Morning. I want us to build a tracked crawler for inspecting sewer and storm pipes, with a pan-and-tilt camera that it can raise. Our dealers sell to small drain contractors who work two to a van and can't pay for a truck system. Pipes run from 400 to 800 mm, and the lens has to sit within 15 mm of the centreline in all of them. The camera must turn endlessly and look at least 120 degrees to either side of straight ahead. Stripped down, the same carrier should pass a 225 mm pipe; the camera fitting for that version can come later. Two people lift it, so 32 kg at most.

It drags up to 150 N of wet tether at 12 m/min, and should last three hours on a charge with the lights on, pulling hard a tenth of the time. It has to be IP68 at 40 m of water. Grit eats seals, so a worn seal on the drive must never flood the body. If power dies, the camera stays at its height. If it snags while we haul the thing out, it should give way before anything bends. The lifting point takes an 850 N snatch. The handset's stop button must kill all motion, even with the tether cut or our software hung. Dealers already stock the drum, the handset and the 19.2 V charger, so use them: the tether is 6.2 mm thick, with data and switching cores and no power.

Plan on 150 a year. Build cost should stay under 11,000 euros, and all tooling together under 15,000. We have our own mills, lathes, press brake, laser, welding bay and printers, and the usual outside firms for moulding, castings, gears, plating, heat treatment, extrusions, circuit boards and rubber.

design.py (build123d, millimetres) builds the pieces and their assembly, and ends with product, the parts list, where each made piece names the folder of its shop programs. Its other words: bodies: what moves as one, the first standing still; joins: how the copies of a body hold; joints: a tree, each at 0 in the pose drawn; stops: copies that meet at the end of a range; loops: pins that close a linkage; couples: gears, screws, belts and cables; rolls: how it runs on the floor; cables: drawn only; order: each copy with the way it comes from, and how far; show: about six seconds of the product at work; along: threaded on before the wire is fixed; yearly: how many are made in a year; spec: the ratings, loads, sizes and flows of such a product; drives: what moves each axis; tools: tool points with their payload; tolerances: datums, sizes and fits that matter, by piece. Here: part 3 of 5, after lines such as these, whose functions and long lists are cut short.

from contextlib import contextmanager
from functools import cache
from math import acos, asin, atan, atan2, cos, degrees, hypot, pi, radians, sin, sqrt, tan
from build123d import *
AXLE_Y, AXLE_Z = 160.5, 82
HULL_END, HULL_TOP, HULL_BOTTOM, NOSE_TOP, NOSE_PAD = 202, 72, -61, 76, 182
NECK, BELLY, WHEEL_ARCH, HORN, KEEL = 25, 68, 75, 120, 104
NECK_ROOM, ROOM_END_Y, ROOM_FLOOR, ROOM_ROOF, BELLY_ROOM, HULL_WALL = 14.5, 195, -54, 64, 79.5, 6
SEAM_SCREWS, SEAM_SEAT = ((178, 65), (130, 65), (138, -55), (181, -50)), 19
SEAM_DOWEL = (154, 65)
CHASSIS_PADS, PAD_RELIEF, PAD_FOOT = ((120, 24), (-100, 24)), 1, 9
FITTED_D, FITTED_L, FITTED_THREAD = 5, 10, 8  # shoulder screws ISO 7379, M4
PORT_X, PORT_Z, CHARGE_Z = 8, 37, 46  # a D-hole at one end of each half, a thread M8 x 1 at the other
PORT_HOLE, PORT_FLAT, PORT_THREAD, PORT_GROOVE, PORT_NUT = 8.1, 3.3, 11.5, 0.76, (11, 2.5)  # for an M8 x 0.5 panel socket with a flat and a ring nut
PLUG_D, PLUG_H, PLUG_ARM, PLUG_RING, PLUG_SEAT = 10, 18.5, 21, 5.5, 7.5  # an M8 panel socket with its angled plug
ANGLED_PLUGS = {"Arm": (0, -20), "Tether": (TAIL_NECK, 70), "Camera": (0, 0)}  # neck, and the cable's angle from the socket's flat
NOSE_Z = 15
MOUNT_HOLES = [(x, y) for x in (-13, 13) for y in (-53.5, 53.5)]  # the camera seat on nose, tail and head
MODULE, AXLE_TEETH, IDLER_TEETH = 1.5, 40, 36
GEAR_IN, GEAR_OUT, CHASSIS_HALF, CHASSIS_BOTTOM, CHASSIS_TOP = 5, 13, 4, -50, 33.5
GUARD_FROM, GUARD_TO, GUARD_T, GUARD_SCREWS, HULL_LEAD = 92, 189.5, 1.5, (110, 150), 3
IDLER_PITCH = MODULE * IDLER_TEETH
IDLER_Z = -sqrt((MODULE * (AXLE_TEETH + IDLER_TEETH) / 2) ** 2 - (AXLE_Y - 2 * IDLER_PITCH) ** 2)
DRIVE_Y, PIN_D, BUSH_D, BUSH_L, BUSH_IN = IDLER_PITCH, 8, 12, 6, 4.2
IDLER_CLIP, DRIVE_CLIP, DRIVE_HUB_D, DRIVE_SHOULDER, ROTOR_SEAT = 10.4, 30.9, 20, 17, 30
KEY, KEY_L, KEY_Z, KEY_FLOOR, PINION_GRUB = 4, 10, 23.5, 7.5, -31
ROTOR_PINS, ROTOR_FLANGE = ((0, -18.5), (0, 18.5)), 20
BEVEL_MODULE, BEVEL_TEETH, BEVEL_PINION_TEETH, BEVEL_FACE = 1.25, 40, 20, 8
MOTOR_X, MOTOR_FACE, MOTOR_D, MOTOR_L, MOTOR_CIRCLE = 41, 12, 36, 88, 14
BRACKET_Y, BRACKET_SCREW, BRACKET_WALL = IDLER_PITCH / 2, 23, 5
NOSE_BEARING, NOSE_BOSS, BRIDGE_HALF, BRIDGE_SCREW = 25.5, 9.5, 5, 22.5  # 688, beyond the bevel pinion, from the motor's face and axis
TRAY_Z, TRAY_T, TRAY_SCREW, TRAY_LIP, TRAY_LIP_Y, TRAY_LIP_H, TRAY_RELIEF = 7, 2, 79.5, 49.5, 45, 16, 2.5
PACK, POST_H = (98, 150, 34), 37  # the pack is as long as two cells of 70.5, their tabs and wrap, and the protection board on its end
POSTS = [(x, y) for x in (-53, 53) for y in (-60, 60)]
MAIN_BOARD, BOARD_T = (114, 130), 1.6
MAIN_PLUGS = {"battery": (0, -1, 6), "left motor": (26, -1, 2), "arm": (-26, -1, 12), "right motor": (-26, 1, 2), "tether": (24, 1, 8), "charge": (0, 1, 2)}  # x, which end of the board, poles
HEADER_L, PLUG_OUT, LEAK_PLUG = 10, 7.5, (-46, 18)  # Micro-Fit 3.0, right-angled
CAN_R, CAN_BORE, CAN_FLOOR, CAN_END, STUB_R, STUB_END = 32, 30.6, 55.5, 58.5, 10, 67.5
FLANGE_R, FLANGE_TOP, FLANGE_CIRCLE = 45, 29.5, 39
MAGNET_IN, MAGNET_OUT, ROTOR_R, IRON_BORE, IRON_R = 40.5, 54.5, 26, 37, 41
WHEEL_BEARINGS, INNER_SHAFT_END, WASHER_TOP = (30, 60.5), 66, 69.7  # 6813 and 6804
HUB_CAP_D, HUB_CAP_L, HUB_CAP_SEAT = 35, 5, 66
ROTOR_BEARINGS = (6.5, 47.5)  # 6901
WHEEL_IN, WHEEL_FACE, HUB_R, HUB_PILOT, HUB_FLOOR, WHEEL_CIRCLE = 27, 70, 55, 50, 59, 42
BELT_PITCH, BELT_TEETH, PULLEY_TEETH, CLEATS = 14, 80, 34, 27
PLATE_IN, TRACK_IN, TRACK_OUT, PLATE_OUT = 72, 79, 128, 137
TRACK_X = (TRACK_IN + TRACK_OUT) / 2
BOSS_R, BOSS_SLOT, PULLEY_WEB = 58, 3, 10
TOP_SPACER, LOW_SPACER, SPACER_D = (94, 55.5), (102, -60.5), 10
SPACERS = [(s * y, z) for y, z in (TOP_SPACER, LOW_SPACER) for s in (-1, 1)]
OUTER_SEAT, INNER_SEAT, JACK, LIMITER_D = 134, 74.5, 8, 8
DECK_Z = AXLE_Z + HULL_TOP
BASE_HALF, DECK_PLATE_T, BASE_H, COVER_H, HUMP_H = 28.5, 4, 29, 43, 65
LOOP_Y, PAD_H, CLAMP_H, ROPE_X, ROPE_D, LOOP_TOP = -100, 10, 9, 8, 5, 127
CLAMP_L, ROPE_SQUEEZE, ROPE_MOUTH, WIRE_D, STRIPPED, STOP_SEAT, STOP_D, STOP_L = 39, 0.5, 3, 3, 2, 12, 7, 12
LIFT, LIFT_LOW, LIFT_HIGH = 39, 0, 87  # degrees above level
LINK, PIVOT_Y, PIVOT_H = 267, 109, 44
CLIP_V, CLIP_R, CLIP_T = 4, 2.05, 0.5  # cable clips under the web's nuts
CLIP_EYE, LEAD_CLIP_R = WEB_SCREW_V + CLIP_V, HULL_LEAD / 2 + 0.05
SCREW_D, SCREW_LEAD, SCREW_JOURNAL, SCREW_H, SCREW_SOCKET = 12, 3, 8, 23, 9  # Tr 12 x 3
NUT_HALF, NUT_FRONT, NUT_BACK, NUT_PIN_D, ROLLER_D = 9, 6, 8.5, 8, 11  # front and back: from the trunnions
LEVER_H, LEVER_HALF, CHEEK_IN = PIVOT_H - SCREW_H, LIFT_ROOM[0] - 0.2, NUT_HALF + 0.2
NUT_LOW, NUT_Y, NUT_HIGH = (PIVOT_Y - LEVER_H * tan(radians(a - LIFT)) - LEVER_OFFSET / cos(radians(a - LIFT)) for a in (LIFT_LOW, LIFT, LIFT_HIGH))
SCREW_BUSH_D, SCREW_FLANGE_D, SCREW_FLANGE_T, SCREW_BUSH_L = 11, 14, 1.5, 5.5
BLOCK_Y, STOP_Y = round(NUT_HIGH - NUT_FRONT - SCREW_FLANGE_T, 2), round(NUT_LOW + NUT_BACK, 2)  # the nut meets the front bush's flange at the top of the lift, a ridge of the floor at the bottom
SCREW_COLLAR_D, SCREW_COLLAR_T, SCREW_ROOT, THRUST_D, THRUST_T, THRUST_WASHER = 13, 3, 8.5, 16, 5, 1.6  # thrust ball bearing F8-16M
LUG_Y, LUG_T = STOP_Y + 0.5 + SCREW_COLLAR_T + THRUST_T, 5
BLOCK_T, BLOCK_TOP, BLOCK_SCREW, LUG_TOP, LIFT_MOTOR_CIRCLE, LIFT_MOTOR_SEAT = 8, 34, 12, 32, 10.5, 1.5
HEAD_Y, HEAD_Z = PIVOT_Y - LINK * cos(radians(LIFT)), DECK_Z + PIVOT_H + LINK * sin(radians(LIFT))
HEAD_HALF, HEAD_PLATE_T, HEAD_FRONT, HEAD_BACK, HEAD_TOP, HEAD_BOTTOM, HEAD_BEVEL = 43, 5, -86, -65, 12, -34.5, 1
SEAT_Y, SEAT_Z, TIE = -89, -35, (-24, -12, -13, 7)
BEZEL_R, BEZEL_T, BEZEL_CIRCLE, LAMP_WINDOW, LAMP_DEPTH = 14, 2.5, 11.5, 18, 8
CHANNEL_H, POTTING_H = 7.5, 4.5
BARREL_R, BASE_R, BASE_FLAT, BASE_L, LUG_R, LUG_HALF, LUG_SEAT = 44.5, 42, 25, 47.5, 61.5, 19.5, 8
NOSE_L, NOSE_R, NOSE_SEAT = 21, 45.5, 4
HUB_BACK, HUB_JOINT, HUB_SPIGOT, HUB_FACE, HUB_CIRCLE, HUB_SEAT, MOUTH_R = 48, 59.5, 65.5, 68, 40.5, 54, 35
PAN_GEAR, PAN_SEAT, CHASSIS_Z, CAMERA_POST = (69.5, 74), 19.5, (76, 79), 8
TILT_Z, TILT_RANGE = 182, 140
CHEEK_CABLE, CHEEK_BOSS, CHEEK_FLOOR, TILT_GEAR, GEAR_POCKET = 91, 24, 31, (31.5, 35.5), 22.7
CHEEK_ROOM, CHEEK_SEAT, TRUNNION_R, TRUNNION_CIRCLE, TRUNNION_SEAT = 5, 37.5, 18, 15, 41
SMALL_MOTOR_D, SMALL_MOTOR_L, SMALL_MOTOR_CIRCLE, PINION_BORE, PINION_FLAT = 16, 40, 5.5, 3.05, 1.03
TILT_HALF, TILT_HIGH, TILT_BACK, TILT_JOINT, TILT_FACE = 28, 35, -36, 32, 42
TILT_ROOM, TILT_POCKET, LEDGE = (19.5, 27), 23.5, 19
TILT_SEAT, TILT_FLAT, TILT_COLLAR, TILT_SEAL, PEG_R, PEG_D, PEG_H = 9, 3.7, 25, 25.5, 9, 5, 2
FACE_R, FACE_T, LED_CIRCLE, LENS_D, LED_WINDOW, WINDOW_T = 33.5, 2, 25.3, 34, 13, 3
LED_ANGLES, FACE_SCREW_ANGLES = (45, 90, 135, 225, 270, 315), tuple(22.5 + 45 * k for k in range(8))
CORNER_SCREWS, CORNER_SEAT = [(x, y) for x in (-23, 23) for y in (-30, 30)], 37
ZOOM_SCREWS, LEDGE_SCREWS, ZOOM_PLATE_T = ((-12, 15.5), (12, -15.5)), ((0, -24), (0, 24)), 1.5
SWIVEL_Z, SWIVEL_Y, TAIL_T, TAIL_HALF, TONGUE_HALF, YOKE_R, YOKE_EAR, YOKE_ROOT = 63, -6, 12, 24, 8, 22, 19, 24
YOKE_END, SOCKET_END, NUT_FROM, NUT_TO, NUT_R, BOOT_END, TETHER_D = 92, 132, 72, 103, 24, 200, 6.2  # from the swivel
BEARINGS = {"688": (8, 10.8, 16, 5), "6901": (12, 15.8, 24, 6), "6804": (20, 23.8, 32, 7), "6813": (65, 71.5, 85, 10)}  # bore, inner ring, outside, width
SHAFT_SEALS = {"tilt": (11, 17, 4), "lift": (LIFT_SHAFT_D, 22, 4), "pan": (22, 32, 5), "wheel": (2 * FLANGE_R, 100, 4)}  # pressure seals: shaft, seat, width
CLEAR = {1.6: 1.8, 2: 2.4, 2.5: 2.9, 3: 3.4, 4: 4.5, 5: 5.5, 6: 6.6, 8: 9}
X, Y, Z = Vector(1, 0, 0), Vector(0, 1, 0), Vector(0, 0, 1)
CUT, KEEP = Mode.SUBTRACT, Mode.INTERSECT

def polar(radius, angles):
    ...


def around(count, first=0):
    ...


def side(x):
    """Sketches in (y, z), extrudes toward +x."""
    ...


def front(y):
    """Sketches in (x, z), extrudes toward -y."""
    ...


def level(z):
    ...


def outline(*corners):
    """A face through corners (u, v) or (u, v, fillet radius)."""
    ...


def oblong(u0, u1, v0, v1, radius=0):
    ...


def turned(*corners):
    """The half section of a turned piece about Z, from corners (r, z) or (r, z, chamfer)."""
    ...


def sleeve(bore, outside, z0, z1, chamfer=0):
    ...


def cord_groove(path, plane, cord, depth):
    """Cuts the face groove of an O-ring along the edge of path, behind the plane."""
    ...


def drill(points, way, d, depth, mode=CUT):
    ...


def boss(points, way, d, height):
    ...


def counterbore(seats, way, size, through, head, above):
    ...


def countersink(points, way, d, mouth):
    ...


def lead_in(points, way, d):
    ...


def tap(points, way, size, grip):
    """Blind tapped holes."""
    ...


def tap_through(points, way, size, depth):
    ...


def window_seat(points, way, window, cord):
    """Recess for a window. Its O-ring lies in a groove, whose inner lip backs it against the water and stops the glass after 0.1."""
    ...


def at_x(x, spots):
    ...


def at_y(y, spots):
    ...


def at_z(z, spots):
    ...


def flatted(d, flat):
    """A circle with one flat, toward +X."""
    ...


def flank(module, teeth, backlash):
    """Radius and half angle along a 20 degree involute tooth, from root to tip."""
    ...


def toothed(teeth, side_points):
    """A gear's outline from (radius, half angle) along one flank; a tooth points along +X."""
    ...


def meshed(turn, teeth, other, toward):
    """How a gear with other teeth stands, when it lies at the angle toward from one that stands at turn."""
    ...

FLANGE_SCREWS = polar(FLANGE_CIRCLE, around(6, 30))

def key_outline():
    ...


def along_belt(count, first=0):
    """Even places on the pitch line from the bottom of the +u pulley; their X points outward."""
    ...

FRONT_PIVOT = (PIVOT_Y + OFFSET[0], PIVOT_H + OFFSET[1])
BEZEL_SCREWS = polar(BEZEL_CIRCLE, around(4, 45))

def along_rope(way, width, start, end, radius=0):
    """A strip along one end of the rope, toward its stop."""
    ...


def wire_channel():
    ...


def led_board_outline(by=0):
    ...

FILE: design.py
def tilt_seal_path():
    return led_board_outline(2.4)


@cache
def make_tilt_housing():
    wide, high = TILT_ROOM
    with BuildPart() as housing:
        extrude(level(TILT_BACK) * oblong(-TILT_HALF, TILT_HALF, -TILT_HIGH, TILT_HIGH, 1), TILT_JOINT - TILT_BACK)
        extrude(level(LEDGE) * oblong(-wide, wide, -high, high, 12), TILT_JOINT, mode=CUT)
        extrude(level(TILT_BACK + 4) * oblong(-wide, wide, 6 - high, high - 6, 8.5), TILT_JOINT - TILT_BACK, mode=CUT)
        cord_groove(tilt_seal_path(), level(TILT_JOINT), 1.5, 1.15)
        tap(at_z(TILT_JOINT, CORNER_SCREWS), -Z, 3, 5)
        tap(at_z(LEDGE, LEDGE_SCREWS), -Z, 2, 3.5)
        for way in (-1, 1):
            drill([(way * TILT_POCKET, 0, 0)], way * X, 2 * TRUNNION_R + 4, TILT_HALF)
            lead_in([(way * TILT_HALF, 0, 0)], -way * X, 2 * TRUNNION_R + 4)
        drill([(TILT_POCKET, 0, 0)], -X, TILT_SEAT, 5)
        drill([(TILT_POCKET, 0, 0)], -X, 13, 1.15)  # O-ring 9 x 1.5
        with BuildSketch(side(-TILT_POCKET)):  # the peg's groove
            SlotArc(Edge.make_three_point_arc(*polar(PEG_R, (90 - TILT_RANGE, 90, 90 + TILT_RANGE))), PEG_D + 0.4)
        extrude(amount=PEG_H - 0.2, mode=CUT)
    return housing.part


@cache
def make_tilt_bezel():
    seat, rim = TILT_FACE - FACE_T, FACE_R + 1.5
    with BuildPart() as bezel:
        revolve(turned((0, TILT_JOINT), (rim + 11, TILT_JOINT), (rim + 11, TILT_JOINT + 1), (rim, TILT_FACE), (0, TILT_FACE)), Axis.Z)
        extrude(level(TILT_JOINT) * oblong(-TILT_HALF, TILT_HALF, -TILT_HIGH, TILT_HIGH, 1), TILT_FACE, mode=KEEP)
        drill([(0, 0, seat)], Z, 2 * FACE_R + 0.3, FACE_T)
        extrude(level(TILT_JOINT) * led_board_outline(0.2), BOARD_T, mode=CUT)
        for spots, window in (([(0, 0)], LENS_D), (polar(LED_CIRCLE, LED_ANGLES), LED_WINDOW)):
            window_seat(at_z(seat, spots), -Z, window, 1)
            drill(at_z(seat, spots), -Z, window - 4, seat)
        tap(at_z(seat, polar(LED_CIRCLE, FACE_SCREW_ANGLES)), -Z, 1.6, 3)
        counterbore(at_z(CORNER_SEAT, CORNER_SCREWS), -Z, 3, 6, 6.5, 8)
    return bezel.part


@cache
def make_face_plate():
    with BuildPart() as plate:
        with BuildSketch():
            Circle(FACE_R)
            Rectangle(2 * TILT_HALF, 3 * FACE_R, mode=KEEP)
        extrude(amount=FACE_T)
        for spots, window in (([(0, 0)], LENS_D), (polar(LED_CIRCLE, LED_ANGLES), LED_WINDOW)):
            drill(at_z(0, spots), Z, window - 2, FACE_T)
            countersink(at_z(FACE_T, spots), -Z, window - 2, window + 0.8)
        counterbore(at_z(1, polar(LED_CIRCLE, FACE_SCREW_ANGLES)), -Z, 1.6, 1, 3.2, 1)
    return plate.part


@cache
def make_led_board():
    with BuildPart() as board:
        extrude(led_board_outline(), BOARD_T)
        drill([(0, 0, 0)], Z, 30, BOARD_T)
    return board.part


@cache
def make_zoom_plate():
    wide, high = TILT_ROOM
    with BuildPart() as plate:
        extrude(oblong(3.5 - wide, wide - 3.5, 0.3 - high, high - 0.3, 9), ZOOM_PLATE_T)
        drill([(0, 0, 0)], Z, 28.4, ZOOM_PLATE_T)
        drill(at_z(0, ZOOM_SCREWS + LEDGE_SCREWS), Z, CLEAR[2], ZOOM_PLATE_T)
    return plate.part


# ================================================================ tether fitting
@cache
def make_tail_bracket():
    """Its heel carries the yoke when the tether trails; its shoulder stops the yoke upright."""
    y, z = SWIVEL_Y, SWIVEL_Z
    with BuildPart() as bracket:
        extrude(oblong(-TAIL_HALF, TAIL_HALF, 1 - LUG_R, LUG_R - 1, 5), TAIL_T)
        tongue = outline((y - 40, 0), (y - 40, TAIL_T), (y - 34, TAIL_T, 4.5), (y - 34, z - 14, 8), (y - 28, z + 14, 5), (y + 14, z + 14, 14), (y + 14, z - 9, 4.5), (y + YOKE_ROOT, z - 9), (y + YOKE_ROOT, z - 26, 3), (y + 14, z - 33, 5), (y + 14, TAIL_T, 4.5), (y + 20, TAIL_T), (y + 20, 0))
        extrude(side(0) * tongue, TONGUE_HALF, both=True)
        extrude(side(0) * oblong(y - YOKE_EAR - 8, y - YOKE_EAR, z - 14, z + 8, 2), LUG_HALF - 1.5, both=True)
        extrude(oblong(-16.5, 16.5, PORT_Z - NOSE_Z - 8, PORT_Z - NOSE_Z + PLUG_ARM + 3, 6.5), TAIL_T, mode=CUT)  # the ports' window
        drill(at_z(0, MOUNT_HOLES), Z, CLEAR[5], TAIL_T)
        drill([(-TONGUE_HALF, y, z)], X, 8.2, 2 * TONGUE_HALF)
    return bracket.part


@cache
def make_tether_yoke():
    flat = 18
    with BuildPart() as yoke:
        revolve(turned((0, -YOKE_EAR), (YOKE_R, -YOKE_EAR), (YOKE_R, NUT_FROM - 4), (19.5, NUT_FROM - 4), (19.5, NUT_FROM), (21, NUT_FROM), (21, YOKE_END, 1.2), (9, YOKE_END, 0.5), (9, 45), (0, 45)), Axis.Z)  # M42 x 1.5
        ears = outline((-YOKE_EAR, -YOKE_EAR, YOKE_EAR), (YOKE_EAR, -YOKE_EAR, YOKE_EAR), (YOKE_EAR, 38), (YOKE_R + 1, 38), (YOKE_R + 1, YOKE_END), (-YOKE_R - 1, YOKE_END), (-YOKE_R - 1, 38), (-YOKE_EAR, 38))
        extrude(side(0) * ears, YOKE_R, both=True, mode=KEEP)
        for x0, x1, end in ((-TONGUE_HALF - 0.3, TONGUE_HALF + 0.3, YOKE_ROOT), (flat, YOKE_R, 38), (-YOKE_R, -flat, 38)):
            extrude(level(-YOKE_EAR) * oblong(x0, x1, -YOKE_R, YOKE_R), end + YOKE_EAR, mode=CUT)
        drill([(-flat, 0, 0)], X, 8.2, 2 * flat)
        extrude(front(YOKE_R) * oblong(-6.5, 6.5, 45, 65, 6.5), YOKE_R, mode=CUT)  # the pigtail leaves here, and its plug passes
    return yoke.part


@cache
def make_tether_socket():
    """The tether's fibres are splayed and potted in its cone."""
    with BuildPart() as socket:
        revolve(turned((8, YOKE_END), (19.8, YOKE_END, 0.4), (19.8, YOKE_END + 6), (16, YOKE_END + 6), (16, SOCKET_END, 1), (TETHER_D / 2 + 0.9, SOCKET_END), (TETHER_D / 2 + 0.9, SOCKET_END - 18), (8, YOKE_END + 4)), Axis.Z)
    return socket.part


@cache
def make_tether_nut():
    with BuildPart() as nut:
        revolve(turned((21, NUT_FROM, 1), (NUT_R + 0.5, NUT_FROM, 1), (NUT_R + 0.5, NUT_TO, 1), (16.2, NUT_TO), (16.2, YOKE_END + 6), (21.2, YOKE_END + 6), (21.2, YOKE_END + 1), (21, YOKE_END + 1)), Axis.Z)  # M42 x 1.5
        drill(at_z(NUT_FROM, polar(NUT_R + 4.5, around(12))), Z, 11, NUT_TO - NUT_FROM)
    return nut.part


@cache
def make_tether_boot():
    with BuildPart() as boot:
        revolve(turned((16, NUT_TO + 1), (20.5, NUT_TO + 1), (20, SOCKET_END + 3), (17, SOCKET_END + 4), (13, 156), (12.5, 168), (7, 170), (4.8, BOOT_END), (TETHER_D / 2, BOOT_END),
                       (TETHER_D / 2 + 0.6, 165), (8, 154), (12, SOCKET_END + 1), (15.7, SOCKET_END)), Axis.Z)
    return boot.part


# ================================================================ bought parts
HEADS = {"ISO4762": {2.5: (4.5, 2.5), 3: (5.5, 3), 4: (7, 4), 5: (8.5, 5), 6: (10, 6), 8: (13, 8)}, "ISO7380": {6: (10.5, 3.3)}, "ISO10642": {3: (6.72, 1.86), 4: (8.96, 2.48), 5: (11.2, 3.1)},
         "ISO7045": {2: (4, 1.6), 2.5: (5, 2.1), 3: (5.6, 2.4), 4: (8, 3.1)}, "ISO1207": {1.6: (3, 1.1)}, "ISO4026": {2: (2, 0), 4: (4, 0)}}


@cache
def make_screw(standard, size, length):
    (head, high), r = HEADS[standard][size], size / 2
    shank = [(0, -length), (r, -length, 0.11 * size)]
    crown = {"ISO4762": [(r, 0), (head / 2, 0), (head / 2, high, 0.09 * size), (0, high)],
             "ISO1207": [(r, 0), (head / 2, 0), (head / 2, high, 0.15), (0, high)],
             "ISO7380": [(r, 0), (head / 2, 0), (head / 2, 0.15 * high), (0.4 * head, 0.6 * high), (0.21 * head, high), (0, high)],
             "ISO7045": [(r, 0), (head / 2, 0), (head / 2, 0.45 * high), (0.42 * head, 0.78 * high), (0.28 * head, high), (0, high)],
             "ISO10642": [(r, -high), (head / 2, 0), (0, 0)], "ISO4026": [(r, 0), (0, 0)]}[standard]
    top = crown[-1][1]
    with BuildPart() as screw:
        revolve(turned(*shank, *crown), Axis.Z)
        with BuildSketch(level(top)):
            if standard == "ISO1207":
                Rectangle(head, 0.4)
            elif standard == "ISO7045":
                Rectangle(0.55 * head, 0.18 * size)
                Rectangle(0.18 * size, 0.55 * head)
            else:
                RegularPolygon({"ISO4762": 0.4, "ISO4026": 0.25}.get(standard, 0.31) * size, 6, major_radius=False)
        extrude(amount=-0.55 * (high or size), mode=CUT)
    return screw.part


@cache
def make_shoulder_screw():
    with BuildPart() as screw:
        revolve(turned((0, -FITTED_L - FITTED_THREAD), (2, -FITTED_L - FITTED_THREAD, 0.4), (2, -FITTED_L), (FITTED_D / 2 - 0.01, -FITTED_L, 0.2), (FITTED_D / 2 - 0.01, 0), (4.5, 0), (4.5, 4, 0.4), (0, 4)), Axis.Z)
        with BuildSketch(level(4)):
            RegularPolygon(1.25, 6, major_radius=False)
        extrude(amount=-2, mode=CUT)
    return screw.part


@cache
def make_shaft_seal(which):
    """The water is at -z: a wiper keeps the grit off the short main lip, which the pressure closes, and a steel ring backs its heel.
    The lip is drawn 0.2 into the shaft, and the rubber case into the seat."""
    shaft, seat, width = SHAFT_SEALS[which]
    lip, heel, case = shaft / 2 - 0.2, shaft / 2 + 0.2, seat / 2 + 0.08
    with BuildPart() as seal:
        revolve(turned((case - 1, 0), (case, 0), (case, width, 0.3), (heel, width), (heel, 2.2), (lip, 1.4), (lip, 1.1), (heel, 0.7), (lip + 0.1, 0.3), (lip + 0.1, 0),
                       (lip + 1.2, 0), (lip + 1.2, width / 2), (case - 1, width / 2)), Axis.Z)
    return seal.part


@cache
def make_lead_screw():
    """Along +z from the motor block's face; the gearmotor's flatted shaft slides into its front journal, the thread runs out before a full collar, and its rear end is threaded M6."""
    journal, start, end = SCREW_JOURNAL / 2 - 0.02, SCREW_FLANGE_T + 0.3, LUG_Y - BLOCK_Y - THRUST_T
    shoulder, socket = LUG_Y - BLOCK_Y + LUG_T + SCREW_FLANGE_T + 0.05, flatted(LIFT_MOTOR["shaft"] + 0.06, LIFT_MOTOR["shaft"] / 2 - LIFT_MOTOR["flat"] + 0.03)
    collar = end - SCREW_COLLAR_T
    with BuildPart() as screw:
        revolve(turned((0, 2.5 - BLOCK_T), (journal, 2.5 - BLOCK_T, 0.3), (journal, start), (SCREW_D / 2, start, 0.5), (SCREW_D / 2, collar - SCREW_LEAD, 0.5), (SCREW_ROOT / 2, collar - SCREW_LEAD),
                       (SCREW_ROOT / 2, collar), (SCREW_COLLAR_D / 2, collar), (SCREW_COLLAR_D / 2, end), (journal, end), (journal, shoulder, 0.2),
                       (3, shoulder), (3, shoulder + 5.4, 0.4), (0, shoulder + 5.4)), Axis.Z)
        extrude(level(2.5 - BLOCK_T) * socket, SCREW_SOCKET, mode=CUT)
    return screw.part


@cache
def make_lead_nut():
    """Its thread lies along z and its trunnions along x."""
    with BuildPart() as nut:
        extrude(level(-NUT_FRONT) * oblong(-NUT_HALF, NUT_HALF, -NUT_HALF, NUT_HALF, 1), NUT_FRONT + NUT_BACK)
        boss([(-LEVER_HALF, 0, 0)], X, NUT_PIN_D, 2 * LEVER_HALF)
        drill([(0, 0, -NUT_FRONT)], Z, SCREW_D + 0.1, NUT_FRONT + NUT_BACK)
    return nut.part


@cache
def make_block(wide, long, high):
    with BuildPart() as block:
        extrude(oblong(-wide / 2, wide / 2, -long / 2, long / 2, 0.5), high)
    return block.part


def plug_size(poles):
    """Width and height of a right-angled Micro-Fit header with its plug, and the height of the latch."""
    return (3 * poles + 3.7, 4.4, 7.2) if poles == 2 else (1.5 * poles + 3.7, 7.4, 10.8)

@cache
def make_board_plug(poles):
    """The header's mouth is at y = 0, and the plug stands out toward +y."""
    wide, high, latch = plug_size(poles)
    with BuildPart() as plug:
        extrude(oblong(-wide / 2, wide / 2, -HEADER_L, 0), high)
        extrude(oblong(1.3 - wide / 2, wide / 2 - 1.3, 0, PLUG_OUT), high)
        extrude(level(high) * oblong(-1.7, 1.7, -4, PLUG_OUT), latch - high)
    return plug.part


@cache
def make_ring(bore, outside, length, start=0):
    with BuildPart() as ring:
        revolve(sleeve(bore, outside, start, start + length), Axis.Z)
    return ring.part


@cache
def make_flanged_bush(bore, outside, flange, thick, length):
    with BuildPart() as bush:
        revolve(turned((bore / 2, thick - length), (outside / 2, thick - length), (outside / 2, 0), (flange / 2, 0), (flange / 2, thick), (bore / 2, thick)), Axis.Z)
    return bush.part


def make_bearing_ring(number, outer):
    bore, race, outside, width = BEARINGS[number]
    return make_ring(race + 0.2, outside, width) if outer else make_ring(bore, race, width)


@cache
def make_disc(d, length, chamfer=0.2):
    with BuildPart() as disc:
        revolve(turned((0, 0), (d / 2, 0, chamfer), (d / 2, length, chamfer), (0, length)), Axis.Z)
    return disc.part


@cache
def make_o_ring(bore, cord):
    with BuildPart() as ring:
        Torus((bore + cord) / 2, cord / 2)
    return ring.part


@cache
def make_face_seal(path, cord):
    """An O-ring laid in a groove that isn't round."""
    line = path().outer_wire()
    with BuildPart() as ring:
        sweep(Face(Wire.make_circle(cord / 2, Plane(line @ 0, z_dir=line % 0))), line)
    return ring.part


@cache
def make_e_clip(groove, outside, thick):
    with BuildPart() as clip:
        with BuildSketch():
            Circle(outside / 2)
            Circle(groove / 2, mode=CUT)
            add(outline((0, -0.42 * groove), (outside, -0.55 * groove), (outside, 0.55 * groove), (0, 0.42 * groove)), mode=CUT)
        extrude(amount=thick)
    return clip.part


@cache
def make_lock_nut():
    with BuildPart() as nut:
        revolve(turned((4, 0), (6.5, 0), (7.8, 1), (7.8, 5.8), (6.5, 6.8), (6.1, 6.8), (6.1, 9.2, 0.9), (4, 9.2)), Axis.Z)
        with BuildSketch():
            RegularPolygon(6.5, 6, major_radius=False)
        extrude(amount=9.2, mode=KEEP)
    return nut.part


@cache
def make_cable_clip(radius):
    """Its hole is on the z axis, and its eye lies toward +y."""
    with BuildPart() as clip:
        with BuildSketch(side(0)):
            add(oblong(-3.5, CLIP_EYE, 0, 2 * CLIP_T))
            with Locations((CLIP_EYE, radius + CLIP_T + 0.05)):
                Circle(radius + CLIP_T)
                Circle(radius, mode=CUT)
        extrude(amount=3, both=True)
        drill([(0, 0, 0)], Z, CLEAR[3], 2 * CLIP_T)
    return clip.part


@cache
def make_nut(size, flats, high):
    with BuildPart() as nut:
        revolve(turned((size / 2, 0), (0.58 * flats, 0, 0.4), (0.58 * flats, high, 0.4), (size / 2, high)), Axis.Z)
        with BuildSketch():
            RegularPolygon(flats / 2, 6, major_radius=False)
        extrude(amount=high, mode=KEEP)
    return nut.part


@cache
def make_post(size, flats, length):
    with BuildPart() as post:
        with BuildSketch():
            RegularPolygon(flats / 2, 6, major_radius=False)
            Circle(size / 2, mode=CUT)
        extrude(amount=length)
    return post.part


DRIVE_MOTOR = dict(d=MOTOR_D, length=MOTOR_L, pilot=22, shaft=8, out=NOSE_BEARING + 5.5, flat=0.5, holes=polar(MOTOR_CIRCLE, around(4, 45)), size=3)
LIFT_MOTOR = dict(d=28, length=66, pilot=SCREW_BUSH_D, shaft=5, out=11, flat=0.5, holes=polar(LIFT_MOTOR_CIRCLE, around(4, 45)), size=2.5)
SMALL_MOTOR = dict(d=SMALL_MOTOR_D, length=SMALL_MOTOR_L, pilot=6, shaft=3, out=0, flat=0.5, holes=polar(SMALL_MOTOR_CIRCLE, around(2)), size=2)
MOTORS = {"drive": DRIVE_MOTOR, "lift": LIFT_MOTOR, "pan": {**SMALL_MOTOR, "out": CHASSIS_Z[1] - PAN_GEAR[0]}, "tilt": {**SMALL_MOTOR, "out": TILT_GEAR[1] - CHEEK_BOSS}}


@cache
def make_gearmotor(which):
    """Its face is at z = 0 and its shaft points along +z."""
    m = MOTORS[which]
    r, gears = m["d"] / 2, 0.45 * m["length"]
    with BuildPart() as case:
        revolve(turned((0, -m["length"]), (r - 0.3, -m["length"], 1), (r - 0.3, -gears), (r, -gears), (r, 0, 0.4), (m["pilot"] / 2 - 0.02, 0), (m["pilot"] / 2 - 0.02, 1.5), (0, 1.5)), Axis.Z)
        drill([(0, 0, 1.5)], -Z, m["shaft"] + 0.06, 9.5)
        drill(at_z(0, m["holes"]), -Z, m["size"], 2.5 * m["size"])
    return case.part


@cache
def make_gearmotor_shaft(which):
    m = MOTORS[which]
    with BuildPart() as shaft:
        revolve(turned((0, -7.95), (m["shaft"] / 2, -7.95), (m["shaft"] / 2, m["out"], 0.2), (0, m["out"])), Axis.Z)
        extrude(level(2) * oblong(m["shaft"] / 2 - m["flat"], m["shaft"], -m["shaft"], m["shaft"]), m["out"], mode=CUT)
    return shaft.part


@cache
def make_bevel_gear(teeth, mate, bore, hub, back):
    """Straight teeth; the apex is the origin and the gear lies below it."""
    cone, m = atan(teeth / mate), BEVEL_MODULE
    reach, virtual = m * teeth / 2 / sin(cone), teeth / cos(cone)
    spot = lambda along, rise: (along * sin(cone) + rise * cos(cone), -along * cos(cone) + rise * sin(cone))
    heel = [(spot(reach, r - m * virtual / 2), half / cos(cone)) for r, half in flank(m, virtual, 0.2)]
    section = lambda z: level(z) * toothed(teeth, [(r * z / h, half) for (r, h), half in heel])
    toe = 1 - BEVEL_FACE / reach
    rim, tip, nose, floor = spot(reach, -2.5 * m), spot(reach, 1.1 * m), spot(toe * reach, 1.1 * toe * m), spot(toe * reach, -1.6 * toe * m)
    with BuildPart() as gear:
        loft([section(-back - 1), section(nose[1] + 0.5)], ruled=True)
        revolve(turned((0, -back), (hub / 2, -back), (hub / 2, rim[1]), rim, tip, nose, floor, (0, floor[1])), Axis.Z, mode=KEEP)
        with BuildSketch():
            Circle(bore / 2)
            if teeth < mate:
                add(oblong(bore / 2 - DRIVE_MOTOR["flat"], bore, -bore, bore), mode=CUT)
            else:
                add(oblong(0, KEY_FLOOR + KEY + 0.3, -KEY / 2, KEY / 2))
        extrude(amount=-back, mode=CUT)
        if teeth < mate:
            tap_through([(0, 0, PINION_GRUB)], X, 4, hub / 2)
    return gear.part


@cache
def make_key():
    with BuildPart() as key:
        extrude(side(KEY_FLOOR) * key_outline(), KEY)
    return key.part


@cache
def make_battery():
    wide, long, high = PACK
    with BuildPart() as pack:
        extrude(front(0) * oblong(-wide / 2, wide / 2, 0, high, 12), long / 2, both=True)
    return pack.part


def port_groove():
    """For an O-ring 9 x 1 under a port fitting's flange."""
    return sleeve(9, 11.6, 0, PORT_GROOVE)


@cache
def make_port_fitting(thread, flange, body, length):
    """A connector or plug; its thread points to -z."""
    with BuildPart() as fitting:
        revolve(turned((0, -7), (thread / 2, -7, 0.6), (thread / 2, 0), (flange / 2, 0), (flange / 2, 3, 0.4), (body / 2, 3), (body / 2, length, 0.8), (0, length)), Axis.Z)
        revolve(port_groove(), Axis.Z, mode=CUT)
    return fitting.part


@cache
def make_panel_socket(which):
    """Its thread points toward -z and the thread's flat toward +y; the plug's ring screws onto its nose."""
    nose = ANGLED_PLUGS[which][0] + PLUG_SEAT
    with BuildPart() as socket:
        revolve(turned((0, -PORT_THREAD), (4, -PORT_THREAD, 0.4), (4, 0), (6.5, 0), (6.5, 3, 0.4), (4, 3), (4, nose), (0, nose)), Axis.Z)
        revolve(port_groove(), Axis.Z, mode=CUT)
        extrude(oblong(-4, 4, PORT_FLAT - 0.05, 5), -PORT_THREAD, mode=CUT)
    return socket.part


@cache
def make_angled_plug(which):
    """Moulded and keyed, with its coupling ring, where it sits on the socket."""
    neck, aim = ANGLED_PLUGS[which]
    nose, top, r = neck + PLUG_SEAT, neck + PLUG_H, PLUG_D / 2
    mouth, ring = nose + 1.5 - PLUG_RING, nose + 1.5
    with BuildPart() as plug:
        revolve(turned((0, nose), (4, nose), (4, mouth), (r, mouth), (r, ring), (r - 0.5, ring), (r - 0.5, ring + 0.3), (r, ring + 0.3), (r, top, 1.5), (0, top)), Axis.Z)
        boss([(0, 0, top - r)], Vector(*polar(1, [90 + aim])[0]), PLUG_D - 2, PLUG_ARM)
    return plug.part


@cache
def make_angled_connector(which):
    with BuildPart() as connector:  # socket and plug are one solid
        add([make_panel_socket(which), make_angled_plug(which)])
    return connector.part


@cache
def make_port_nut():
    """A slotted ring nut, for a tubular key."""
    d, high = PORT_NUT
    with BuildPart() as nut:
        revolve(sleeve(8, d, 0, high), Axis.Z)
        extrude(level(high) * oblong(-d, d, -0.75, 0.75), -0.8, mode=CUT)
    return nut.part


@cache
def make_hub_cap():
    """Its rubber rim is drawn into the seat."""
    rim = HUB_CAP_D / 2 + 0.08
    with BuildPart() as cap:
        revolve(turned((rim - 1.3, 0), (rim, 0, 0.3), (rim, HUB_CAP_L, 0.3), (0, HUB_CAP_L), (0, HUB_CAP_L - 1), (rim - 1.3, HUB_CAP_L - 1)), Axis.Z)
    return cap.part


@cache
def make_gland():
    with BuildPart() as gland:
        with BuildSketch():
            RegularPolygon(7.5, 6, major_radius=False)
        extrude(amount=3.5)
        revolve(turned((0, -8), (6, -8), (6, 5.5), (8.35, 5.5), (8.35, 17), (6, 22), (0, 22)), Axis.Z)
        drill([(0, 0, -8)], Z, 6.5, 30)
    return gland.part


@cache
def make_lamp_module():
    with BuildPart() as module:
        Cylinder(6.4, BOARD_T, align=(Align.CENTER, Align.CENTER, Align.MIN))
        with Locations(*at_z(BOARD_T, polar(3.6, around(3, 60)))):
            Sphere(1.5)
    return module.part


@cache
def make_lamp_potting():
    """Shuts the wire channel against the water."""
    with BuildPart() as potting:
        extrude(level(HEAD_TOP) * wire_channel(), POTTING_H)
    return potting.part


@cache
def make_zoom_block():
    """Its front face is at z = 0."""
    with BuildPart() as block:
        extrude(oblong(-15, 15, -19, 19, 7), -47)
        baffles = [(12.5 - 1.6 * (k + step), 16 - (k + 1)) for k in range(4) for step in (0, 1)]
        revolve(turned((0, 0), (14, 0), (14, 16), (12.5, 16), *baffles, (0, 13)), Axis.Z)
        drill(at_z(0, ZOOM_SCREWS), -Z, 2, 5)
    return block.part


@cache
def make_slip_ring_rotor():
    with BuildPart() as rotor:
        revolve(turned((1.5, PAN_GEAR[1] - 10), (3, PAN_GEAR[1] - 10), (3, CHASSIS_Z[1]), (1.5, CHASSIS_Z[1])), Axis.Z)
    return rotor.part


@cache
def make_slip_ring_stator():
    with BuildPart() as stator:
        revolve(turned((0, HUB_BACK), (6.2, HUB_BACK), (6.2, PAN_GEAR[1]), (3.05, PAN_GEAR[1]), (3.05, PAN_GEAR[1] - 10.05), (0, PAN_GEAR[1] - 10.05)), Axis.Z)
    return stator.part


@cache
def make_lifting_loop():
    """Coated wire rope; each end passes under the clamp, which flattens its jacket, and is stripped for its stop."""
    z, top, half = ROPE_D / 2, LOOP_TOP - COVER_H - PAD_H, CLAMP_L / 2
    bow = ((-ROPE_X, -half, z), (-7.5, -32, 12), (-5.5, -35, 36), (-3, -24, 63), (0, 2, top), (3, 28, 63), (5.5, 40, 36), (7.5, 34, 12), (ROPE_X, half, z))
    line = Wire([Edge.make_line((-ROPE_X, STRIPPED, z), bow[0]), Edge.make_spline([Vector(p) for p in bow], [-Y, -Y], scale=False), Edge.make_line(bow[-1], (ROPE_X, -STRIPPED, z))])
    with BuildPart() as loop:
        sweep(Face(Wire.make_circle(ROPE_D / 2, Plane(line @ 0, X, line % 0))), line, clean=False)
        for way in (-1, 1):
            extrude(level(ROPE_D - ROPE_SQUEEZE) * along_rope(way, ROPE_D + 1, 2 - half, STRIPPED + 1), 1, mode=CUT)
            boss([(way * ROPE_X, 0, z)], -way * Y, WIRE_D, STOP_SEAT + STOP_L + 0.5)
    return loop.part


@cache
def make_rope_stop():
    """As swaged on the bare wire."""
    with BuildPart() as stop:
        revolve(turned((WIRE_D / 2, 0), (STOP_D / 2, 0, 0.7), (STOP_D / 2, STOP_L, 0.7), (WIRE_D / 2, STOP_L)), Axis.Z)
    return stop.part


@cache
def make_leak_probe():
    with BuildPart() as probe:
        extrude(oblong(-3.5, 3.5, -10, 10, 1), 2)
    return probe.part


@cache
def make_splice():
    with BuildPart() as splice:
        extrude(oblong(-14, 14, -18, 18, 4), 16)
    return splice.part


# ================================================================ where each copy sits, and the order of assembly
# Bought bushes, dowels, keys and spring pins that are pressed in have the size of their seats; their makers' oversize is what grips
# Every screw gets medium thread-locker; the sealing rings that come with the glands aren't drawn
PLACES, BODIES, JOINS, JOINTS, COUPLES, SCREWS = {}, {"frame": []}, [], [], [], {}
STEPS = [[]]
OUT, TURNED_ROUND, FLIPPED = Plane.YZ.location, Rot(0, 0, 180), Rot(180, 0, 0)
HULL, DECK, HEAD = Pos(0, 0, AXLE_Z), Pos(0, 0, DECK_Z), Pos(0, HEAD_Y, HEAD_Z)
SIDES = {"left": HULL, "right": HULL * TURNED_ROUND}
NOSE = HULL * Pos(0, -HULL_END, NOSE_Z) * Plane.XZ.location
TAIL = TURNED_ROUND * NOSE
SWIVEL = TAIL * Pos(0, SWIVEL_Y, SWIVEL_Z)
ALONG_ARM = Plane((0, 0, 0), (0, -cos(radians(LIFT)), sin(radians(LIFT))), -X).location
ARM, STRUT = DECK * Pos(0, PIVOT_Y, PIVOT_H) * ALONG_ARM, DECK * Pos(0, *FRONT_PIVOT) * ALONG_ARM
CAMERA = HEAD * Pos(0, SEAT_Y, SEAT_Z) * Plane.XZ.location
TILT = CAMERA * Pos(0, 0, TILT_Z)


def point(frame, *spot):
    return [round(v, 3) for v in (frame * Pos(*spot)).position]


def heading(frame, way):
    return [round(v, 5) for v in (frame * Pos(way)).position - frame.position]


def place(piece, places, body="frame"):
    names = []
    for location in places if isinstance(places, list) else [places]:
        PLACES.setdefault(piece, []).append(location)
        names.append(f"{piece}-{len(PLACES[piece])}")
    BODIES.setdefault(body, []).extend(names)
    return names


def step(names, frame=None, way=None, travel=40, **more):
    STEPS[-1].append({"put": names, **({"from": heading(frame, way), "travel": travel} if way else {}), **more})


def put(piece, places, body="frame", way=None, travel=40, on=None, how=None, **more):
    """Places copies and brings them in along way, in their own axes; they are joined to on."""
    names = place(piece, places, body)
    step(names, PLACES[piece][-1], way, travel, **more)
    JOINS.extend([name, on, how] for name in names if on)
    return names[0]


def stretch_on(ring, places, body="frame"):
    put(ring, places, body, in_place="opened")  # the O-ring stays closed: it is stretched over the shaft into its groove


def screw(standard, size, length, frame, seats, way, body="frame"):
    name = {"ISO4762": "Cap screw", "ISO7380": "Button screw", "ISO7045": "Pan screw", "ISO10642": "Countersunk screw", "ISO1207": "Slotted screw", "ISO4026": "Set screw"}[standard] + f" M{size}x{length}"
    SCREWS[name] = (standard, size, length)
    return put(name, [frame * Plane(seat, z_dir=way).location for seat in seats], body, Z, length + 4)


def fitted_screw(frame, seats, way):
    put("Shoulder screw", [frame * Plane(seat, z_dir=way).location for seat in seats], way=Z, travel=FITTED_L + FITTED_THREAD + 4)


def bearing(number, location, inner, outer, way, seat, kind="Bearing"):
    rings = place(f"{kind} {number} inner ring", location, inner) + place(f"{kind} {number} outer ring", location, outer)
    step(rings, location, way, 40)
    JOINS.append([rings[1], seat, "press"])


def gearmotor(which, location, body, output, way=None, spin=0):
    name = f"{which.capitalize()} gearmotor"
    parts = place(name, location, body) + place(name + " shaft", location * Rot(0, 0, spin), output)
    step(parts, location, way, 30)
    return parts


def hinge(name, on, moves, location, way=Z, **more):
    JOINTS.append({"name": name, "type": "hinge", "on": on, "moves": moves, "at": point(location, 0, 0, 0), "axis": heading(location, way), **more})


@contextmanager
def group(name, frame, way, travel=60):
    """What is put inside is built aside, and then brought in along way."""
    STEPS.append([])
    yield
    steps = STEPS.pop()
    STEPS[-1].append({"group": name, "steps": steps})
    step(["@" + name], frame, way, travel)


def port_fitting(piece, location, body="frame"):
    with group(piece.lower(), location, Z, 20):
        put(piece, location, body)
        put("O-ring 9x1", location * Pos(0, 0, PORT_GROOVE / 2), body, -Z, 15)


def panel_socket(which, location, wall, body="frame"):
    """Its flat clocks it in the D-hole, and the nut behind the wall draws it onto its O-ring."""
    port_fitting(f"{which} connector", location, body)
    put("Port nut", location * Pos(0, 0, -wall) * FLIPPED, body, Z, 8)


def track_phase(way):
    """How a pulley stands so that a groove takes a tooth of the belt."""
    return min((a for p, a in along_belt(BELT_TEETH)), key=lambda a: abs(a - (90 - 90 * way)))


# ---- hull: each half gets its ports; the chassis is built up and laid in the right half, all leads are plugged, and the left half closes it
HULL_PLUG, HULL_PORT, END_WALL = Pos(-PORT_X, PORT_Z - NOSE_Z), Pos(PORT_X, CHARGE_Z - NOSE_Z), HULL_END - ROOM_END_Y
TRAIN = [(-AXLE_Y, 0, AXLE_TEETH), *[(k * IDLER_PITCH, IDLER_Z, IDLER_TEETH) for k in range(-2, 3)], (AXLE_Y, 0, AXLE_TEETH)]
TURNS = [0]
for (ya, za, a), (yb, zb, b) in zip(TRAIN, TRAIN[1:]):
    TURNS.append(meshed(TURNS[-1], a, b, degrees(atan2(zb - za, yb - ya))))
GEARS, MOTOR_PARTS = {hand: {} for hand in SIDES}, {}
right_half = put("Hull half", SIDES["right"])
panel_socket("Arm", NOSE * HULL_PLUG, END_WALL)
port_fitting("Charge socket", TAIL * HULL_PORT)
put("Dowel 4x12", [HULL * Pos(-6, y, SEAM_DOWEL[1]) * OUT for y in (-SEAM_DOWEL[0], SEAM_DOWEL[0])], way=Z, on=right_half, how="press")
put("Seam seal", HULL * OUT, way=Z)
with group("chassis", HULL, X, 90):
    chassis = put("Chassis plate", HULL * OUT)
    put("Idler pin", [HULL * Pos(0, k * IDLER_PITCH, IDLER_Z) * OUT for k in (-2, 0, 2)], way=Z, on=chassis, how="press")
    for hand, frame in SIDES.items():
        put("Drive pin", frame * Pos(0, DRIVE_Y, IDLER_Z) * OUT, way=Z, on=chassis, how="press")
    for hand, frame in SIDES.items():
        for k, (y, z, teeth) in list(enumerate(TRAIN))[1:-1]:
            seat, driven = frame * Pos(0, y, z) * OUT, y == DRIVE_Y
            body = f"{hand} drive gear" if driven else f"{hand} idler {k}"
            with group(body, seat, Z, 45):
                keyed = seat * Rot(0, 0, TURNS[k])
                gear = put("Drive gear" if driven else "Idler gear", keyed, body)
                put("Gear bush", seat * Pos(0, 0, BUSH_IN), body, -Z, 15, gear, "press")
                if driven:
                    put("Gear bush", seat * Pos(0, 0, DRIVE_CLIP - 0.2 - BUSH_L), body, Z, 15, gear, "press")
                    put("Key", keyed, body, X, 25, gear, "press")
                    bevel = put("Bevel wheel", keyed * Pos(0, 0, MOTOR_X), body, Z, 25, gear, "press")
            put("E-clip 6", seat * Pos(0, 0, DRIVE_CLIP if driven else IDLER_CLIP), path=[heading(seat, -X * 10.5), heading(seat, Z * 12)])
            GEARS[hand][k] = (body, gear)
            hinge(body, "frame", body, HULL * Pos((seat * Pos(0, 0, GEAR_IN)).position - HULL.position), X)
        axis, body = frame * Pos(MOTOR_X, MOTOR_FACE, IDLER_Z), f"{hand} motor"
        along, spin = Plane((0, 0, 0), -X, Y).location, 180 - (TURNS[4] - 180 / BEVEL_TEETH) % (360 / BEVEL_TEETH) * BEVEL_TEETH / BEVEL_PINION_TEETH
        with group(body, frame, X, 70):
            put("Motor bracket", axis)
            MOTOR_PARTS[hand] = gearmotor("drive", axis * along, "frame", body, -Z, spin)
            screw("ISO4762", 3, 10, axis, at_y(BRACKET_WALL, DRIVE_MOTOR["holes"]), Y)
            apex = frame * Pos(MOTOR_X, DRIVE_Y, IDLER_Z) * along * Rot(0, 0, spin)
            pinion = put("Bevel pinion", apex, body, Z, 25)
            screw("ISO4026", 4, 5, apex, [(DRIVE_MOTOR["shaft"] / 2 - DRIVE_MOTOR["flat"] + 5, 0, PINION_GRUB)], X, body)
            nose = axis * along * Pos(0, 0, NOSE_BEARING)
            with group(f"{hand} bridge", nose, Z, 20):
                bearing("688", nose, body, "frame", -Z, put("Pinion bridge", nose))
            fitted_screw(nose, [(0, y, 2 * CHASSIS_HALF) for y in (-BRIDGE_SCREW, BRIDGE_SCREW)], Z)
        fitted_screw(frame, [(-CHASSIS_HALF, BRACKET_Y, IDLER_Z + z) for z in (-BRACKET_SCREW, BRACKET_SCREW)], -X)
        hinge(body, "frame", body, axis, Y)
        COUPLES.append({"follows": body, "drive": f"{hand} drive gear", "ratio": (-1 if hand == "left" else 1) * BEVEL_TEETH / BEVEL_PINION_TEETH, "between": [pinion, bevel]})
    put("Leak probe", HULL * Pos(0, 0, CHASSIS_BOTTOM) * FLIPPED, way=Z, on=chassis, how="glue")
    for frame, clip, turns in ((SIDES["left"], "Lead clip", (-90, 90)), (SIDES["right"], "Cable clip", (-90, -90))):  # tether and charge leads aft, the arm's lead forward
        guard = frame * Pos(0, 0, CHASSIS_TOP)
        put("Gear guard", guard, way=Z)
        put(clip, [guard * Pos(0, y, GUARD_T) * Rot(0, 0, turn) for y, turn in zip(GUARD_SCREWS, turns)], way=Z)
        screw("ISO7045", 3, 8, guard, [(0, y, GUARD_T + 2 * CLIP_T) for y in GUARD_SCREWS], Z)
    TRAY = HULL * Pos(0, 0, TRAY_Z)
    with group("tray", TRAY, Z):
        tray = put("Battery tray", TRAY)
        put("Board post", [TRAY * Pos(x, y, TRAY_T) for x, y in POSTS], way=Z)
        screw("ISO7045", 3, 8, TRAY, at_z(0, POSTS), -Z)
    screw("ISO4762", 4, 10, TRAY, [(0, y, TRAY_T) for y in (-TRAY_SCREW, TRAY_SCREW)], Z)
    put("Battery", TRAY * Pos(0, 0, TRAY_T), way=Z, on=tray, how="glue")  # it sticks on foam tape, between the lips and the screw heads, and peels off
    BOARD = TRAY * Pos(0, 0, TRAY_T + POST_H)
    with group("main board", BOARD, Z):
        board = put("Main board", BOARD)
        for x, end, poles in MAIN_PLUGS.values():
            put(f"Board plug {poles}", BOARD * Pos(x, end * MAIN_BOARD[1] / 2, BOARD_T) * Rot(0, 0, 90 - 90 * end), way=Z, on=board, how="solder")
    screw("ISO7045", 3, 8, BOARD, at_z(BOARD_T, POSTS), Z)
fitted_screw(HULL, at_x(CHASSIS_HALF, [(-y, z) for y, z in CHASSIS_PADS]), X)
with group("left half", HULL, X, 90):
    put("Hull half", SIDES["left"])
    panel_socket("Tether", TAIL * HULL_PLUG, END_WALL)
    port_fitting("Test plug", NOSE * HULL_PORT)
for frame in SIDES.values():
    screw("ISO4762", 5, 30, frame, at_x(SEAM_SEAT, SEAM_SCREWS), X)

# ---- axles, wheels and tracks
WHEELS, DRIVE_PULLEYS = {}, []
for hand, frame in SIDES.items():
    for k, way in ((0, -1), (6, 1)):
        end = "rear" if (way > 0) == (hand == "left") else "front"
        axle, body = frame * Pos(0, way * AXLE_Y, 0) * OUT, f"{hand} {end} wheel"
        with group(f"{hand} {end} axle", axle, Z, 75):
            put("Axle housing", axle)
            put("O-ring 64x2", axle * Pos(0, 0, NECK - 1.35), way=-Z, travel=10)
            with group(f"{hand} {end} rotor", axle, -Z, 60):
                pinned = axle * Rot(0, 0, TURNS[k])
                rotor = put("Rotor", pinned, body)
                inner_magnet = put("Inner magnet ring", axle, body, Z, 25, rotor, "glue")
                for z, toward in zip(ROTOR_BEARINGS, (-Z, Z)):
                    bearing("6901", axle * Pos(0, 0, z), "frame", body, toward, rotor)
                put("Inner shaft", axle, way=Z, travel=60)
                put("E-clip 9", axle * Pos(0, 0, ROTOR_BEARINGS[0] - 1.1), way=-X, travel=30)
                gear = put("Axle gear", pinned, body, -Z, 20)
                for x, y in ROTOR_PINS:
                    JOINS.append([put("Spring pin 3x14", pinned * Pos(x, y, GEAR_IN + 0.5), body, -Z, 20, rotor, "press"), gear, "press"])
                stretch_on("O-ring 9.5x1.5", axle * Pos(0, 0, CAN_END))
        screw("ISO10642", 4, 10, axle, at_z(FLANGE_TOP, FLANGE_SCREWS), Z)
        wheel = axle * Rot(0, 0, track_phase(way))
        with group(body, axle, Z, 50):
            hub = put("Wheel hub", wheel, body)
            iron = put("Back iron", wheel, body, -Z, 35, hub, "press")
            outer_magnet = put("Outer magnet ring", wheel, body, -Z, 35, iron, "glue")
            for number, z, toward in zip(("6813", "6804"), WHEEL_BEARINGS, (-Z, Z)):
                bearing(number, wheel * Pos(0, 0, z), "frame", body, toward, hub, "Wheel bearing")
            put("Wheel shaft seal", wheel * Pos(0, 0, WHEEL_IN), body, -Z, 15, hub, "press")
            put("Tyre", wheel, body, Z, 50, hub, "glue")
        put("Wheel washer", axle, way=Z)
        screw("ISO10642", 5, 12, axle, [(0, 0, WASHER_TOP)], Z)
        put("Hub cap", wheel * Pos(0, 0, HUB_CAP_SEAT), body, Z, 15, hub, "press")
        JOINS.append([outer_magnet, inner_magnet, "magnet"])  # rotor and wheel count as one body; they don't touch, and the rings slip at about 14 N m
        name = f"{hand} track" if end == "rear" else body
        hinge(name, "frame", body, HULL * Pos((axle * Pos(0, 0, MAGNET_IN)).position - HULL.position), X)
        GEARS[hand][k], WHEELS[body] = (name, gear), wheel
    train = [(*GEARS[hand][k], TRAIN[k][2]) for k in (range(6, -1, -1) if hand == "left" else range(7))]
    COUPLES += [{"follows": b[0], "drive": a[0], "ratio": -a[2] / b[2], "between": [b[1], a[1]]} for a, b in zip(train, train[1:])]
    track, inner = frame * OUT, frame * Pos(TRACK_IN, 0, 0) * TURNED_ROUND * OUT
    middle = track * Pos(0, 0, TRACK_X)
    with group(f"{hand} track", track, Z, 30):
        put("Inner plate", inner)
        put("Inner limiter", [inner * Pos(y, z) for y, z in SPACERS], way=Z)
        put("Spacer", [middle * Pos(y, z) for y, z in SPACERS], way=Z)
        screw("ISO7380", 6, 16, track, at_z(INNER_SEAT, SPACERS), -Z)
        put("Top shoe", middle, way=Z, travel=60)
        put("Skid", middle, way=Z, travel=60)
        screw("ISO4026", 4, 20, middle, [(y, TOP_SPACER[1] + JACK - 20, 0) for y in (-TOP_SPACER[0], TOP_SPACER[0])], -Y)  # nylon-patched; set with the outer plate off
    pulleys = []
    for end in ("rear", "front"):
        body = f"{hand} {end} wheel"
        pulleys.append(put("Pulley", WHEELS[body], body, Z, 70))
        spots, web = polar(WHEEL_CIRCLE, around(4, 45)), WHEEL_FACE + PULLEY_WEB
        put("Washer M6", [WHEELS[body] * Pos(x, y, web) for x, y in spots], body, Z, 60)
        screw("ISO4762", 6, 20, WHEELS[body], at_z(web + 1.6, spots), Z, body)
    belt = put("Track belt", middle, way=Z, travel=60)
    COUPLES.append({"follows": f"{hand} front wheel", "drive": f"{hand} track", "ratio": 1, "between": pulleys[::-1], "belt": belt})
    DRIVE_PULLEYS.append([f"{hand} track", pulleys[0]])
    put("Outer plate", track * Pos(0, 0, TRACK_OUT), way=Z)
    put("Outer limiter", [track * Pos(y, z, TRACK_OUT) for y, z in SPACERS], way=Z)
    screw("ISO7380", 6, 16, track, at_z(OUTER_SEAT, SPACERS), Z)

put("Nose cover", NOSE, way=Z)
screw("ISO4762", 5, 12, NOSE, at_z(NOSE_SEAT, MOUNT_HOLES), Z)
with group("tail", TAIL, Z):
    bracket = put("Tail bracket", TAIL)
    yoke = put("Tether yoke", SWIVEL, "tether", Z, 50)
    screw("ISO4762", 8, 50, SWIVEL, [(18, 0, 0)], X, "tether")
    put("Lock nut M8", SWIVEL * Pos(-18, 0, 0) * TURNED_ROUND * OUT, "tether", Z, 15)
screw("ISO4762", 5, 20, TAIL, at_z(TAIL_T, MOUNT_HOLES), Z)
socket = put("Tether socket", SWIVEL, "tether", Z)
put("Tether nut", SWIVEL, "tether", Z, 70)
put("Tether boot", SWIVEL, "tether", Z, 50, socket, "glue")
put("Tether plug", TAIL * HULL_PLUG, way=Z, travel=6)
hinge("tether swivel", "frame", "tether", SWIVEL, -X, range=[0, 90])  # the tether's pull lifts it, and its weight lays it back on its stop


def window(frame, body):
    """O-ring, window and bezel on a lamp port; frame's z points out of it."""
    put("O-ring 15x1.5", frame * Pos(0, 0, -WINDOW_T - 0.6), body, Z, 10)
    put("Lamp window", frame * Pos(0, 0, -WINDOW_T), body, Z, 10)
    put("Lamp bezel", frame, body, Z, 10)
    screw("ISO7045", 2.5, 6, frame, at_z(BEZEL_T, BEZEL_SCREWS), Z, body)


# ---- lift drive and arm base
ALONG_SCREW = Plane((0, 0, 0), -X, Y).location
SCREW, LUG, NUT = (DECK * Pos(0, y, SCREW_H) * ALONG_SCREW for y in (BLOCK_Y, LUG_Y, NUT_Y))
LEVER = DECK * Pos(0, PIVOT_Y, PIVOT_H) * Plane((0, 0, 0), -Z, -X).location
SENSED = (NUT_BACK - NUT_FRONT) / 2
